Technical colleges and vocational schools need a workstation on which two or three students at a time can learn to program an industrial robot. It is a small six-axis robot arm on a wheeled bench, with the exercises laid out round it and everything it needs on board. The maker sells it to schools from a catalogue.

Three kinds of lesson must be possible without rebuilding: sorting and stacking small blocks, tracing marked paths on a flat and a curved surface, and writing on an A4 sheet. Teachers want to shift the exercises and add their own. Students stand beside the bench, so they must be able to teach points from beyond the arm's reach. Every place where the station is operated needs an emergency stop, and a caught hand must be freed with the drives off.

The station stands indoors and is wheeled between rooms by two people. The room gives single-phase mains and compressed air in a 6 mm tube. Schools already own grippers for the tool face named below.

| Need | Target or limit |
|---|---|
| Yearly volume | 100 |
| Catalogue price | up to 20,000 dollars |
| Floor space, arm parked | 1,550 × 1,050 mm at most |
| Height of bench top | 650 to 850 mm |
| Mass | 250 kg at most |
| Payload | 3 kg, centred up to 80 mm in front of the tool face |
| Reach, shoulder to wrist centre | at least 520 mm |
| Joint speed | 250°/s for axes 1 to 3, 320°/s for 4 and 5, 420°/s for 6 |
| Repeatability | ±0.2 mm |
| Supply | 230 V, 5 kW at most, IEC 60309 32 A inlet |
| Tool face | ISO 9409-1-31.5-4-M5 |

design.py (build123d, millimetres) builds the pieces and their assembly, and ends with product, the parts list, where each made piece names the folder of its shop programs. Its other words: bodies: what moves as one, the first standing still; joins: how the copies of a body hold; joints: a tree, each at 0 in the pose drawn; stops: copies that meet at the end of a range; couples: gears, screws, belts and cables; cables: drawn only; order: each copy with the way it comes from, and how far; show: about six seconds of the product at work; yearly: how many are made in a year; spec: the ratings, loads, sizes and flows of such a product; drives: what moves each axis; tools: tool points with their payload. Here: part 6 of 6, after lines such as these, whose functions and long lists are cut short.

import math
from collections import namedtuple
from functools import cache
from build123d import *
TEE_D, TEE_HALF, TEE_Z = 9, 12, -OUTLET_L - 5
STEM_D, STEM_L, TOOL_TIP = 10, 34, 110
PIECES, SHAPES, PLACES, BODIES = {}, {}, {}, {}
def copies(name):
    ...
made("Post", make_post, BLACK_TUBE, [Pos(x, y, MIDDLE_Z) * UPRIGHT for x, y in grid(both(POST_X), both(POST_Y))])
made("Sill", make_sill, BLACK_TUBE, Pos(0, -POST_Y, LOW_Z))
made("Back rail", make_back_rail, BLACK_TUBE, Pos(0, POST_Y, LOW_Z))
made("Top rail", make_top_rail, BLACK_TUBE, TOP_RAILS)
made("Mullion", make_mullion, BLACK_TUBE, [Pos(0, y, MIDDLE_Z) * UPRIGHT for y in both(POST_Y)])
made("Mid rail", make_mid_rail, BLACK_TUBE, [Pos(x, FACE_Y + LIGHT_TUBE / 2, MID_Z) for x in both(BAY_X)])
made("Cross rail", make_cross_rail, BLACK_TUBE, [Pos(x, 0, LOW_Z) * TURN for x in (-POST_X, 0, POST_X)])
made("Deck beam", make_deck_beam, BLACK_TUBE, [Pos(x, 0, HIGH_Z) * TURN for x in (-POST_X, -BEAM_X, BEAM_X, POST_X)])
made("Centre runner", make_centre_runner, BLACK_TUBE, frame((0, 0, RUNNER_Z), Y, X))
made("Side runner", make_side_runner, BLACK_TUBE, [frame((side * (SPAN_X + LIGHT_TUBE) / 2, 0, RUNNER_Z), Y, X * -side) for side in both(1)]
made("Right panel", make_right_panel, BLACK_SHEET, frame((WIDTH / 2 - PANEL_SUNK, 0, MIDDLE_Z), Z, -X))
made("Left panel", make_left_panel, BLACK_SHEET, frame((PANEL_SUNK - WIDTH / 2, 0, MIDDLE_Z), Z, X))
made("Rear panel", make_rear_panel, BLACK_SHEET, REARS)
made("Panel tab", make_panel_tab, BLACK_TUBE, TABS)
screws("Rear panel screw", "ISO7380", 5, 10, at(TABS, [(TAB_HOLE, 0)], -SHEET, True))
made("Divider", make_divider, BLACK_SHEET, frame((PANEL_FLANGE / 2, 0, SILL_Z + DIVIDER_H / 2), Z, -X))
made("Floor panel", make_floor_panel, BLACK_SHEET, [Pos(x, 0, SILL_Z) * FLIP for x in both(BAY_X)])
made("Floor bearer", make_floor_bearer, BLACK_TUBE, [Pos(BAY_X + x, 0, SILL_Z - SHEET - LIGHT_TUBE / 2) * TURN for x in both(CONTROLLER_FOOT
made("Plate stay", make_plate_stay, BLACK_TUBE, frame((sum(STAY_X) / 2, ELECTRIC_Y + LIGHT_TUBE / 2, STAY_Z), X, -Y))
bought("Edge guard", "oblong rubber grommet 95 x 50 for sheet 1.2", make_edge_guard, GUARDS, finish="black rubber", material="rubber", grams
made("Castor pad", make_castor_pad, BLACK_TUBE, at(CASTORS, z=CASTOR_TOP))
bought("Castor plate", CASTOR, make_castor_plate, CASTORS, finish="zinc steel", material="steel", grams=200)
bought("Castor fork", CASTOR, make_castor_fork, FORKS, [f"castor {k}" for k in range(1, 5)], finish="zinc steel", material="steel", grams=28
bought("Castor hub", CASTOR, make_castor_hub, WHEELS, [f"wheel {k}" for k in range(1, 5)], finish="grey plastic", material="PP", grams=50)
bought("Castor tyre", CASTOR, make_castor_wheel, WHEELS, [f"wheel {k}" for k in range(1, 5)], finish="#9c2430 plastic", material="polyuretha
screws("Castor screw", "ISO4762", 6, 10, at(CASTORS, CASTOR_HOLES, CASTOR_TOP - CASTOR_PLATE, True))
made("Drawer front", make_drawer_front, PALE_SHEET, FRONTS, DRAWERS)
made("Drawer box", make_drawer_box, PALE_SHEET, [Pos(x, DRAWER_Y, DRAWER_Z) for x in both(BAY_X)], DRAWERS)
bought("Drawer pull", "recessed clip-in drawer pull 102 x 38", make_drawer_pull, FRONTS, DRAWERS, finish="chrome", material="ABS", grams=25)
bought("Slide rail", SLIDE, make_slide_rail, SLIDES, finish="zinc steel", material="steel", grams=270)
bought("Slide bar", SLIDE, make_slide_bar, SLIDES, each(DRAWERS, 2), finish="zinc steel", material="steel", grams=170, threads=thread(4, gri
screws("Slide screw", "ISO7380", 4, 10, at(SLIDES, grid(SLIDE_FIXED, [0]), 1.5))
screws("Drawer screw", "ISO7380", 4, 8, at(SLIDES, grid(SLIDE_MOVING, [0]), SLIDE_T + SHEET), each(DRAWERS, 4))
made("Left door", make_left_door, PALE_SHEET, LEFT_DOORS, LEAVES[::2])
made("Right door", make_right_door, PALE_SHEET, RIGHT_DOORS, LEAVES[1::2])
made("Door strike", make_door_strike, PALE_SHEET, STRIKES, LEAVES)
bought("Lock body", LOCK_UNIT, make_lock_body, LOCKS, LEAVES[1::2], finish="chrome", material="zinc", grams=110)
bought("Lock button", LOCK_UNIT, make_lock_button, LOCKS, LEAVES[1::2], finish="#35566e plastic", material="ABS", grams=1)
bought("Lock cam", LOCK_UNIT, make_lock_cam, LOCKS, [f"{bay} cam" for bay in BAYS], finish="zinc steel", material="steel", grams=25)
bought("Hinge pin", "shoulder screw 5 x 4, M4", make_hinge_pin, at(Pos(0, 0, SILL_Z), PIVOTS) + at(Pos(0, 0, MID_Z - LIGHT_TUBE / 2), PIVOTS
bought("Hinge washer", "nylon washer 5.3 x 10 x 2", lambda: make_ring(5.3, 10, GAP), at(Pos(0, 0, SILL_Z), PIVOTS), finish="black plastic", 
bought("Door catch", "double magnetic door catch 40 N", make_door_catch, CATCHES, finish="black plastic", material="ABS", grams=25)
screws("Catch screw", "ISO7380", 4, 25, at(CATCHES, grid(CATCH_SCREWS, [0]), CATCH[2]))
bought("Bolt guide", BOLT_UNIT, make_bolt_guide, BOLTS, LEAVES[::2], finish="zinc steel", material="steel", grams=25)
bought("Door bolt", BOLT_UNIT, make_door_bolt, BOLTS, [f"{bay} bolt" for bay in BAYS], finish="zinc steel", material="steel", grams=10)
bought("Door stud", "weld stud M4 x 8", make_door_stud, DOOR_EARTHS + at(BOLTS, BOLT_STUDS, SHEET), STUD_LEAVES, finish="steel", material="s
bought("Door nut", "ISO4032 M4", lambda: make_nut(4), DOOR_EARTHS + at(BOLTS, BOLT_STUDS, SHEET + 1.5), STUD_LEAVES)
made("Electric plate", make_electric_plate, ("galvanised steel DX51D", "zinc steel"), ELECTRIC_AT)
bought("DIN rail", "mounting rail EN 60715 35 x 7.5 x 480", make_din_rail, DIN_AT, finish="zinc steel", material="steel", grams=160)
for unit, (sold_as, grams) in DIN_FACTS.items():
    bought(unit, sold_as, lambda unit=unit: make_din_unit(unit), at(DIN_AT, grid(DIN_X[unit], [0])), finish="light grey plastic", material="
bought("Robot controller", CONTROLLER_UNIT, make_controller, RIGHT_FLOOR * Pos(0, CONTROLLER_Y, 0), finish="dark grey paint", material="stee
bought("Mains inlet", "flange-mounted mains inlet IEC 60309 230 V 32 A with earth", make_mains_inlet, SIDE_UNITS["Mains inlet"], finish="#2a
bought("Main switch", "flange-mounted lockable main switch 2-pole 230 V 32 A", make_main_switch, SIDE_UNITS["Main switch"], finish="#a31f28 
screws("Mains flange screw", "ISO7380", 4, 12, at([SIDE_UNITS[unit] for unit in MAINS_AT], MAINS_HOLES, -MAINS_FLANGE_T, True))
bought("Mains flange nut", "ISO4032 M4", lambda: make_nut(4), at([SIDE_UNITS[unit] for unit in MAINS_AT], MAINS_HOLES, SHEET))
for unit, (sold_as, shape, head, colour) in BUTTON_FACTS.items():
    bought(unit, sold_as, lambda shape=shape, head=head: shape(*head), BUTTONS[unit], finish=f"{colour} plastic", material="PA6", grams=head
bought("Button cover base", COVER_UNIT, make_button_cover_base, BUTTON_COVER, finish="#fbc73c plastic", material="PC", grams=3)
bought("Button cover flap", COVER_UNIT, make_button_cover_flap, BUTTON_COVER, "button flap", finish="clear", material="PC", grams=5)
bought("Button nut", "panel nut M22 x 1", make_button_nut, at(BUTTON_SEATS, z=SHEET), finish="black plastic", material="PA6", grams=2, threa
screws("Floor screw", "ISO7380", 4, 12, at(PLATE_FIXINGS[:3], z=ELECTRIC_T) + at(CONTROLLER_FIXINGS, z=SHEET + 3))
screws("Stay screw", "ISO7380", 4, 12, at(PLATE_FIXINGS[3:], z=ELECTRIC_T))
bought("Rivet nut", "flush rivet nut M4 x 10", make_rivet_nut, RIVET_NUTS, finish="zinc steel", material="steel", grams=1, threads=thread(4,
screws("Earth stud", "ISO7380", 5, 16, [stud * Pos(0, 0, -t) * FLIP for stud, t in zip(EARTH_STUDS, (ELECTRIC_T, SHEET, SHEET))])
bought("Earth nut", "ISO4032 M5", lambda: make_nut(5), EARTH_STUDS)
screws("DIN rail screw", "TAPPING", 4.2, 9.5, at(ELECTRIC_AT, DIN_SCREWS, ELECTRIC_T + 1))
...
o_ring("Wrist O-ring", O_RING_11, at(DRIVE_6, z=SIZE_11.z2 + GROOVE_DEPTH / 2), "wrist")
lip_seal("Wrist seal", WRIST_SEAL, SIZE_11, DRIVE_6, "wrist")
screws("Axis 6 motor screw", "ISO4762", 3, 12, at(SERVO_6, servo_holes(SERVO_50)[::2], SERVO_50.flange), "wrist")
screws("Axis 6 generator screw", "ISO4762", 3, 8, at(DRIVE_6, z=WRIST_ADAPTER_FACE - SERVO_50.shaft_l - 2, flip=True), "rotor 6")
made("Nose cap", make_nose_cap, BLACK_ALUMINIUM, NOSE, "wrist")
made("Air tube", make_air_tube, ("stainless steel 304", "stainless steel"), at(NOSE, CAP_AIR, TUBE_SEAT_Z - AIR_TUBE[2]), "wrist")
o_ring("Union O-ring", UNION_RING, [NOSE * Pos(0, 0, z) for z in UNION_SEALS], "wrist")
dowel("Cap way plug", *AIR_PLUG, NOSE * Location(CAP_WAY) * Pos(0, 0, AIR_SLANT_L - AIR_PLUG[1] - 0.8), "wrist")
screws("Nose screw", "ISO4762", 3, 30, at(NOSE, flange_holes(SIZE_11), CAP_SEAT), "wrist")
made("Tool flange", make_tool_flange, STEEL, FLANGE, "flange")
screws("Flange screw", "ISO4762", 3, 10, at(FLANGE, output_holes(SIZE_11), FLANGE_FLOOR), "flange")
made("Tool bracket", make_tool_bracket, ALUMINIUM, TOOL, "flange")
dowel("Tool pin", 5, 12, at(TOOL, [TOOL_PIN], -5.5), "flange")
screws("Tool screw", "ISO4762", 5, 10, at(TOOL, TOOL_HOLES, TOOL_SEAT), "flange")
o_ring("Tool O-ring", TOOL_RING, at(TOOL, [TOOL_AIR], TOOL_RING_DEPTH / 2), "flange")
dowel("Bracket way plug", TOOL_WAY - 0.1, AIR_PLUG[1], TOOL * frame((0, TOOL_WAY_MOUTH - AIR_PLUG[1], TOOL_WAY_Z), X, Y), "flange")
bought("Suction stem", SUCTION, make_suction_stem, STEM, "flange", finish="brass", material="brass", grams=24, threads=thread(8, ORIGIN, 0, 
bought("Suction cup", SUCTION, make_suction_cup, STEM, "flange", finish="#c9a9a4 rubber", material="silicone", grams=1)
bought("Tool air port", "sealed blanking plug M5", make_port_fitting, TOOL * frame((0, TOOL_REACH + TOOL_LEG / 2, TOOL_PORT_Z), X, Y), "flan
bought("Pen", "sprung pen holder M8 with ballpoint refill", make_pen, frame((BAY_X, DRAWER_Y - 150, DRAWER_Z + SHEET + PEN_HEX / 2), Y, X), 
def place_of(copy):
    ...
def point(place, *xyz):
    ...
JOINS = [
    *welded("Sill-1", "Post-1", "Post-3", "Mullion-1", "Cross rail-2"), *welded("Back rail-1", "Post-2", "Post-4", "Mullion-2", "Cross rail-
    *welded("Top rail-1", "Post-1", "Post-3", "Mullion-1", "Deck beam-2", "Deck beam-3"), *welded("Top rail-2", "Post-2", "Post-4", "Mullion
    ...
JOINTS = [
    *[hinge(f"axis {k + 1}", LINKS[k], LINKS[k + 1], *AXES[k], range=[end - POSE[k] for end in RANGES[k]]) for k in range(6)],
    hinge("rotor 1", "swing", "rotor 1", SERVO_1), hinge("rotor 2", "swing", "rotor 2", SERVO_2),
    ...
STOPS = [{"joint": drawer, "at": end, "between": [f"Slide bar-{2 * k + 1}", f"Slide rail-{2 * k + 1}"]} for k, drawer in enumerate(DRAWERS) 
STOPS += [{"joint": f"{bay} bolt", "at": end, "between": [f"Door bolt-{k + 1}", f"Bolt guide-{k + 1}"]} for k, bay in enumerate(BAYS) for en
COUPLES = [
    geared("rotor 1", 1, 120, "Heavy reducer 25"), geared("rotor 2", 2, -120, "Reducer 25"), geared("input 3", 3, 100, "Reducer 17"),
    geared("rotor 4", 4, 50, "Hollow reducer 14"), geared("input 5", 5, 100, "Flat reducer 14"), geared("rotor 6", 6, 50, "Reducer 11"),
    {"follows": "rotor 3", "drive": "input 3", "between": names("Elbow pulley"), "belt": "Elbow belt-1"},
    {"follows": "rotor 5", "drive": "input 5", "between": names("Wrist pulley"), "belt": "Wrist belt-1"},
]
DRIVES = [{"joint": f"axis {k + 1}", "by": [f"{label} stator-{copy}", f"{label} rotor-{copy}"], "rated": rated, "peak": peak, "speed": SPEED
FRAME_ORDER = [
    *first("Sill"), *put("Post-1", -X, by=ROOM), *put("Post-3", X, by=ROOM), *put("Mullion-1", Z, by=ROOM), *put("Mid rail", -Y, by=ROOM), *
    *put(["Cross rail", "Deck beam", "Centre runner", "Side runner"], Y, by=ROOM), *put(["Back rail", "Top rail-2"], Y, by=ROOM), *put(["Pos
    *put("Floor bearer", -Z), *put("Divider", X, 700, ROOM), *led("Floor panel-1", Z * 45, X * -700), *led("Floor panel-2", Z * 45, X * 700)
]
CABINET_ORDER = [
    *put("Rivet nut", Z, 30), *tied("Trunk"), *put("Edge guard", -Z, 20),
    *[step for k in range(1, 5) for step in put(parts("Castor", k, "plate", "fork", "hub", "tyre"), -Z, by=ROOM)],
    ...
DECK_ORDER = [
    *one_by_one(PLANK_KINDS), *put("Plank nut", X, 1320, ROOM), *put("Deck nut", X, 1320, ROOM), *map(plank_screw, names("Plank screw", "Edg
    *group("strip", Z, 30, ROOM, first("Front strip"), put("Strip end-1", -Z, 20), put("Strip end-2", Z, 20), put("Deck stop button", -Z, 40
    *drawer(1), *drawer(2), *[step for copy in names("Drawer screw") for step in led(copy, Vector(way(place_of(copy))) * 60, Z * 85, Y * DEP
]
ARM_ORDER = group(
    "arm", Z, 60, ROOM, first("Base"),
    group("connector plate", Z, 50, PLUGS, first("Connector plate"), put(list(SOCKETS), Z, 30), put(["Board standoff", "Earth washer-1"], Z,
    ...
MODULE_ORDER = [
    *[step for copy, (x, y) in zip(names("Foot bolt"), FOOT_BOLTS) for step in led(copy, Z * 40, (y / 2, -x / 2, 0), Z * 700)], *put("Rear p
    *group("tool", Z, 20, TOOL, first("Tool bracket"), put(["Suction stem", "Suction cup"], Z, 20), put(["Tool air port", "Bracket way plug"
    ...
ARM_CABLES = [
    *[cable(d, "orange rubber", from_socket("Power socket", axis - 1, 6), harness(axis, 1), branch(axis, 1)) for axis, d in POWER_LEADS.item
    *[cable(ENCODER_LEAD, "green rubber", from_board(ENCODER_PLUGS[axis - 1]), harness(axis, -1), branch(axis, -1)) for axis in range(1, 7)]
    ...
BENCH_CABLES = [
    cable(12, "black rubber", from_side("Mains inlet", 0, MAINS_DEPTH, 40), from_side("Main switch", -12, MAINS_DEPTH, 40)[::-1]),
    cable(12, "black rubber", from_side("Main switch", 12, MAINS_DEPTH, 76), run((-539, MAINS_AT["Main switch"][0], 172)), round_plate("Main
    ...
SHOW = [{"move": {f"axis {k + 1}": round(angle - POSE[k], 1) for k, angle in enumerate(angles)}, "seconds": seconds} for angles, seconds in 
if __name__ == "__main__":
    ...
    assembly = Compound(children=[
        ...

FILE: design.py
        *copies("Pallet plate"),  # Pallet plate
        *copies("Pallet block"),  # Pallet block
        *copies("Pallet screw"),  # Pallet screw
        *copies("Panel yoke"),  # Panel yoke
        *copies("Panel case"),  # Panel case
        *copies("Yoke screw"),  # Yoke screw
        *copies("Panel pivot screw"),  # Panel pivot screw
        *copies("Panel pivot nut"),  # Panel pivot nut
        *copies("Touch panel"),  # Touch panel
        *copies("Touch panel front"),  # Touch panel front
        *copies("Touch panel screen"),  # Touch panel screen
        *copies("Pendant"),  # Pendant
        *copies("Pendant screen"),  # Pendant screen
        *copies("Emergency stop button"),  # Emergency stop button
        *copies("Air bracket"),  # Air bracket
        *copies("Air bracket screw"),  # Air bracket screw
        *copies("Filter regulator"),  # Filter regulator
        *copies("Hose fitting"),  # Hose fitting
        *copies("Regulator nut"),  # Regulator nut
        *copies("Vacuum valve"),  # Vacuum valve
        *copies("Valve screw"),  # Valve screw
        *copies("Adapter plate"),  # Adapter plate
        *copies("Adapter plate screw"),  # Adapter plate screw
        *copies("Plank nut"),  # Plank nut
        *copies("Deck nut"),  # Deck nut
        *copies("Rail nut"),  # Rail nut
        *copies("Foot"),  # Foot
        *copies("Base"),  # Base
        *copies("Base lid"),  # Base lid
        *copies("Lid cap"),  # Lid cap
        *copies("Swing pad"),  # Swing pad
        *copies("Harness trough"),  # Harness trough
        *copies("Trough screw"),  # Trough screw
        *copies("Connector plate"),  # Connector plate
        *copies("Feedback board"),  # Feedback board
        *copies("Foot pin"),  # Foot pin
        *copies("Foot screw"),  # Foot screw
        *copies("Foot bolt"),  # Foot bolt
        *copies("Base lid screw"),  # Base lid screw
        *copies("Connector plate screw"),  # Connector plate screw
        *copies("Power socket"),  # Power socket
        *copies("Feedback socket"),  # Feedback socket
        *copies("Air inlet"),  # Air inlet
        *copies("Earth washer"),  # Earth washer
        *copies("Base earth screw"),  # Base earth screw
        *copies("Casting earth screw"),  # Casting earth screw
        *copies("Board standoff"),  # Board standoff
        *copies("Board screw"),  # Board screw
        *copies("Encoder battery"),  # Encoder battery
        *copies("Swing"),  # Swing
        *copies("Motor adapter"),  # Motor adapter
        *copies("Heavy reducer 25 output bearing"),  # Heavy reducer 25 output bearing
        *copies("Heavy reducer 25 circular spline"),  # Heavy reducer 25 circular spline
        *copies("Heavy reducer 25 flexspline"),  # Heavy reducer 25 flexspline
        *copies("Heavy reducer 25 dowel"),  # Heavy reducer 25 dowel
        *copies("Heavy reducer 25 wave generator"),  # Heavy reducer 25 wave generator
        *copies("Reducer 25 output bearing"),  # Reducer 25 output bearing
        *copies("Reducer 25 circular spline"),  # Reducer 25 circular spline
        *copies("Reducer 25 flexspline"),  # Reducer 25 flexspline
        *copies("Reducer 25 dowel"),  # Reducer 25 dowel
        *copies("Reducer 25 wave generator"),  # Reducer 25 wave generator
        *copies("Servo 200 W stator"),  # Servo 200 W stator
        *copies("Servo 200 W rotor"),  # Servo 200 W rotor
        *copies("Servo 200 W brake"),  # Servo 200 W brake
        *copies("Servo 200 W encoder"),  # Servo 200 W encoder
        *copies("Servo 400 W stator"),  # Servo 400 W stator
        *copies("Servo 400 W rotor"),  # Servo 400 W rotor
        *copies("Servo 400 W brake"),  # Servo 400 W brake
        *copies("Servo 400 W encoder"),  # Servo 400 W encoder
        *copies("Lip seal"),  # Lip seal
        *copies("Grease cap"),  # Grease cap
        *copies("Adapter O-ring"),  # Adapter O-ring
        *copies("Servo screw"),  # Servo screw
        *copies("Heavy reducer 25 screw"),  # Heavy reducer 25 screw
        *copies("Reducer 25 screw"),  # Reducer 25 screw
        *copies("Wave generator screw"),  # Wave generator screw
        *copies("Axis 1 output screw"),  # Axis 1 output screw
        *copies("Axis 2 output screw"),  # Axis 2 output screw
        *copies("Shoulder ring"),  # Shoulder ring
        *copies("Shoulder guide"),  # Shoulder guide
        *copies("Shoulder harness tie"),  # Shoulder harness tie
        *copies("Shoulder ring screw"),  # Shoulder ring screw
        *copies("Lower arm"),  # Lower arm
        *copies("Arm support"),  # Arm support
        *copies("Arm cover"),  # Arm cover
        *copies("Arm cover screw"),  # Arm cover screw
        *copies("Support grommet"),  # Support grommet
        *copies("Support screw"),  # Support screw
        *copies("Support pin"),  # Support pin
        *copies("Shoulder bearing outer ring"),  # Shoulder bearing outer ring
        *copies("Shoulder bearing inner ring"),  # Shoulder bearing inner ring
        *copies("Elbow bearing outer ring"),  # Elbow bearing outer ring
        *copies("Elbow bearing inner ring"),  # Elbow bearing inner ring
        *copies("Reducer 17 output bearing"),  # Reducer 17 output bearing
        *copies("Reducer 17 circular spline"),  # Reducer 17 circular spline
        *copies("Reducer 17 flexspline"),  # Reducer 17 flexspline
        *copies("Reducer 17 dowel"),  # Reducer 17 dowel
        *copies("Reducer 17 wave generator"),  # Reducer 17 wave generator
        *copies("Input cover"),  # Input cover
        *copies("Input shaft"),  # Input shaft
        *copies("Input key"),  # Input key
        *copies("Axis 3 generator key"),  # Axis 3 generator key
        *copies("Elbow grease cap"),  # Elbow grease cap
        *copies("Input bearing outer ring"),  # Input bearing outer ring
        *copies("Input bearing inner ring"),  # Input bearing inner ring
        *copies("Tail bearing outer ring"),  # Tail bearing outer ring
        *copies("Tail bearing inner ring"),  # Tail bearing inner ring
        *copies("Input seal"),  # Input seal
        *copies("Input O-ring"),  # Input O-ring
        *copies("Reducer 17 screw"),  # Reducer 17 screw
        *copies("Thrust ring"),  # Thrust ring
        *copies("Axis 3 output screw"),  # Axis 3 output screw
        *copies("Elbow motor plate"),  # Elbow motor plate
        *copies("Elbow motor screw"),  # Elbow motor screw
        *copies("Elbow plate screw"),  # Elbow plate screw
        *copies("Elbow pulley"),  # Elbow pulley
        *copies("Elbow pulley cap"),  # Elbow pulley cap
        *copies("Elbow pulley screw"),  # Elbow pulley screw
        *copies("Elbow belt"),  # Elbow belt
        *copies("Stop pad"),  # Stop pad
        *copies("Elbow pad"),  # Elbow pad
        *copies("Shoulder pad"),  # Shoulder pad
        *copies("Elbow housing"),  # Elbow housing
        *copies("Elbow cover"),  # Elbow cover
        *copies("Elbow cover screw"),  # Elbow cover screw
        *copies("Elbow earth screw"),  # Elbow earth screw
        *copies("Elbow earth nut"),  # Elbow earth nut
        *copies("Elbow ring"),  # Elbow ring
        *copies("Elbow ring screw"),  # Elbow ring screw
        *copies("Hollow reducer 14 output bearing"),  # Hollow reducer 14 output bearing
        *copies("Hollow reducer 14 circular spline"),  # Hollow reducer 14 circular spline
        *copies("Hollow reducer 14 flexspline"),  # Hollow reducer 14 flexspline
        *copies("Hollow reducer 14 dowel"),  # Hollow reducer 14 dowel
        *copies("Hollow reducer 14 wave generator"),  # Hollow reducer 14 wave generator
        *copies("Roll cartridge"),  # Roll cartridge
        *copies("End shield"),  # End shield
        *copies("Rotor shaft"),  # Rotor shaft
        *copies("Axis 4 generator key"),  # Axis 4 generator key
        *copies("Seal ring"),  # Seal ring
        *copies("Rotor seal"),  # Rotor seal
        *copies("Roll seal"),  # Roll seal
        *copies("Roll O-ring"),  # Roll O-ring
        *copies("Tube guide"),  # Tube guide
        *copies("Tube bush"),  # Tube bush
        *copies("Cable tube"),  # Cable tube
        *copies("Roll motor stator"),  # Roll motor stator
        *copies("Roll motor rotor"),  # Roll motor rotor
        *copies("Rotor bearing outer ring"),  # Rotor bearing outer ring
        *copies("Rotor bearing inner ring"),  # Rotor bearing inner ring
        *copies("Roll brake"),  # Roll brake
        *copies("Roll brake disc"),  # Roll brake disc
        *copies("Roll encoder"),  # Roll encoder
        *copies("Roll encoder disc"),  # Roll encoder disc
        *copies("Roll lead sleeve"),  # Roll lead sleeve
        *copies("Roll motor socket"),  # Roll motor socket
        *copies("Roll motor plug"),  # Roll motor plug
        *copies("Roll socket screw"),  # Roll socket screw
        *copies("Harness bush"),  # Harness bush
        *copies("Roll brake screw"),  # Roll brake screw
        *copies("Hollow reducer screw"),  # Hollow reducer screw
        *copies("Axis 4 output screw"),  # Axis 4 output screw
        *copies("Forearm"),  # Forearm
        *copies("Forearm cover"),  # Forearm cover
        *copies("Forearm cover screw"),  # Forearm cover screw
        *copies("Access plug"),  # Access plug
        *copies("Air outlet"),  # Air outlet
        *copies("Air tee"),  # Air tee
        *copies("Flat reducer 14 output bearing"),  # Flat reducer 14 output bearing
        *copies("Flat reducer 14 circular spline"),  # Flat reducer 14 circular spline
        *copies("Flat reducer 14 flexspline"),  # Flat reducer 14 flexspline
        *copies("Flat reducer 14 dowel"),  # Flat reducer 14 dowel
        *copies("Flat reducer 14 wave generator"),  # Flat reducer 14 wave generator
        *copies("Servo 50 W stator"),  # Servo 50 W stator
        *copies("Servo 50 W rotor"),  # Servo 50 W rotor
        *copies("Servo 50 W brake"),  # Servo 50 W brake
        *copies("Servo 50 W encoder"),  # Servo 50 W encoder
        *copies("Flat reducer screw"),  # Flat reducer screw
        *copies("Axis 5 output screw"),  # Axis 5 output screw
        *copies("Wrist motor plate"),  # Wrist motor plate
        *copies("Wrist motor screw"),  # Wrist motor screw
        *copies("Wrist plate screw"),  # Wrist plate screw
        *copies("Wrist pulley"),  # Wrist pulley
        *copies("Wrist pulley cap"),  # Wrist pulley cap
        *copies("Wrist pulley screw"),  # Wrist pulley screw
        *copies("Wrist belt"),  # Wrist belt
        *copies("Wrist ring"),  # Wrist ring
        *copies("Wrist ring screw"),  # Wrist ring screw
        *copies("Base harness tie"),  # Base harness tie
        *copies("Base tie screw"),  # Base tie screw
        *copies("Loop harness tie"),  # Loop harness tie
        *copies("Loop tie screw"),  # Loop tie screw
        *copies("Swing harness tie"),  # Swing harness tie
        *copies("Swing tie screw"),  # Swing tie screw
        *copies("Arm harness tie"),  # Arm harness tie
        *copies("Arm tie screw"),  # Arm tie screw
        *copies("Elbow harness tie"),  # Elbow harness tie
        *copies("Elbow tie screw"),  # Elbow tie screw
        *copies("Forearm harness tie"),  # Forearm harness tie
        *copies("Forearm tie screw"),  # Forearm tie screw
        *copies("Wrist harness tie"),  # Wrist harness tie
        *copies("Wrist tie screw"),  # Wrist tie screw
        *copies("Hand harness tie"),  # Hand harness tie
        *copies("Hand tie screw"),  # Hand tie screw
        *copies("Trunk harness tie"),  # Trunk harness tie
        *copies("Trunk tie screw"),  # Trunk tie screw
        *copies("Wrist body"),  # Wrist body
        *copies("Wrist cover"),  # Wrist cover
        *copies("Wrist cover screw"),  # Wrist cover screw
        *copies("Wrist bearing outer ring"),  # Wrist bearing outer ring
        *copies("Wrist bearing inner ring"),  # Wrist bearing inner ring
        *copies("Reducer 11 output bearing"),  # Reducer 11 output bearing
        *copies("Reducer 11 circular spline"),  # Reducer 11 circular spline
        *copies("Reducer 11 flexspline"),  # Reducer 11 flexspline
        *copies("Reducer 11 dowel"),  # Reducer 11 dowel
        *copies("Reducer 11 wave generator"),  # Reducer 11 wave generator
        *copies("Wrist adapter"),  # Wrist adapter
        *copies("Wrist grease cap"),  # Wrist grease cap
        *copies("Wrist O-ring"),  # Wrist O-ring
        *copies("Wrist seal"),  # Wrist seal
        *copies("Axis 6 motor screw"),  # Axis 6 motor screw
        *copies("Axis 6 generator screw"),  # Axis 6 generator screw
        *copies("Nose cap"),  # Nose cap
        *copies("Air tube"),  # Air tube
        *copies("Union O-ring"),  # Union O-ring
        *copies("Cap way plug"),  # Cap way plug
        *copies("Nose screw"),  # Nose screw
        *copies("Tool flange"),  # Tool flange
        *copies("Flange screw"),  # Flange screw
        *copies("Tool bracket"),  # Tool bracket
        *copies("Tool pin"),  # Tool pin
        *copies("Tool screw"),  # Tool screw
        *copies("Tool O-ring"),  # Tool O-ring
        *copies("Bracket way plug"),  # Bracket way plug
        *copies("Suction stem"),  # Suction stem
        *copies("Suction cup"),  # Suction cup
        *copies("Tool air port"),  # Tool air port
        *copies("Pen"),  # Pen
    ])

product = {
    "name": "Robot arm training workstation",
    "yearly": 100,

    "pieces": PIECES,
    "bodies": BODIES,
    "joins": JOINS,
    "joints": JOINTS,
    "stops": STOPS,
    "couples": COUPLES,
    "drives": DRIVES,
    "tools": [{"on": "Tool flange-1", "at": point(TOOL), "payload_kg": 3}],
    # Always on: leakage breaker > power supply, and leakage breaker > the controller's logic supply (computer, safety board, pendant, encoders, brake release, fans).
    # Switched: leakage breaker > two contactors in series > the controller's drive supply (2 kW).
    # Earth: from the terminals to the plate's stud, the frame's stud, the controller, and the power supply's case and 0 V; from the power socket to the connector plate, the base casting and, in each motor's lead, to the motors and the elbow. A strap joins each door to the frame.
    # 24 V 5 A: power supply > safety relay (contactor coils), PLC (vacuum valve 2 W), touch panel and safety sockets. 3.6 V: battery > feedback board > encoders.
    # Motors with their 24 V brakes: the controller's six drives and brake outputs > power cable > power socket (7 A a pole) > orange leads; 1 to 3 take 2.6 A and 5 A peak at most, in 0.5 mm2, and 4 to 6 take 1 A and 2.5 A peak, in 0.2 mm2.
    # Encoders 1 to 6, 5 V 0.6 A: green leads > feedback board > feedback socket > feedback cable > controller; each lead's screen has a pin, and the board earths it by its standoffs.
    # The lead of axis 4 ends in the roll motor plug; behind its socket the stator's three wires and the brake's pair belong to the drive.
    # Stop: the safety relay feeds two channels in series through the bench stop button, the deck stop button at the touch panel and, by way of the controller, the pendant's button; each drops both contactors, and the brakes fall in.
    # Start: the reset button, in series with the mirror contacts of both contactors > safety relay. The pendant's enabling switch > the controller's safety board, which takes the torque off the drives.
    # Brake release: both contacts of the button under its flap > brake key switch > the controller's release inputs. The key picks one axis, whose brake alone is lifted from the logic supply while the button is held; the drive's shorted winding slows the link, which a helper carries (ISO 10218-1, 5.13).
    # Air: the shop's line > filter regulator > vacuum valve > air inlet > blue line in the arm > air tee (with the air outlet on its stem) > second line > air tube > rotary union > tool; the flows in spec are the parts between the hoses, and their 0.8 bar are a vacuum
    "cables": ARM_CABLES + BENCH_CABLES,
    "order": FRAME_ORDER + CABINET_ORDER + DECK_ORDER + ARM_ORDER + MODULE_ORDER,
    "show": SHOW,
    "spec": {"grams": 175000, "volts": 230, "watts": 5000, "flows": [
        {"of": "air", "bar": 0.8, "in": point(OUTLET, 1 - TEE_HALF, 0, TEE_Z), "out": point(OUTLET, TEE_HALF - 1, 0, TEE_Z), "bore": 1.8},
        {"of": "air", "bar": 0.8, "in": point(place_of("Air tube-1"), 0, 0, 1), "out": point(STEM, 0, 0, STEM_L + 16), "bore": 1.8}]},
}
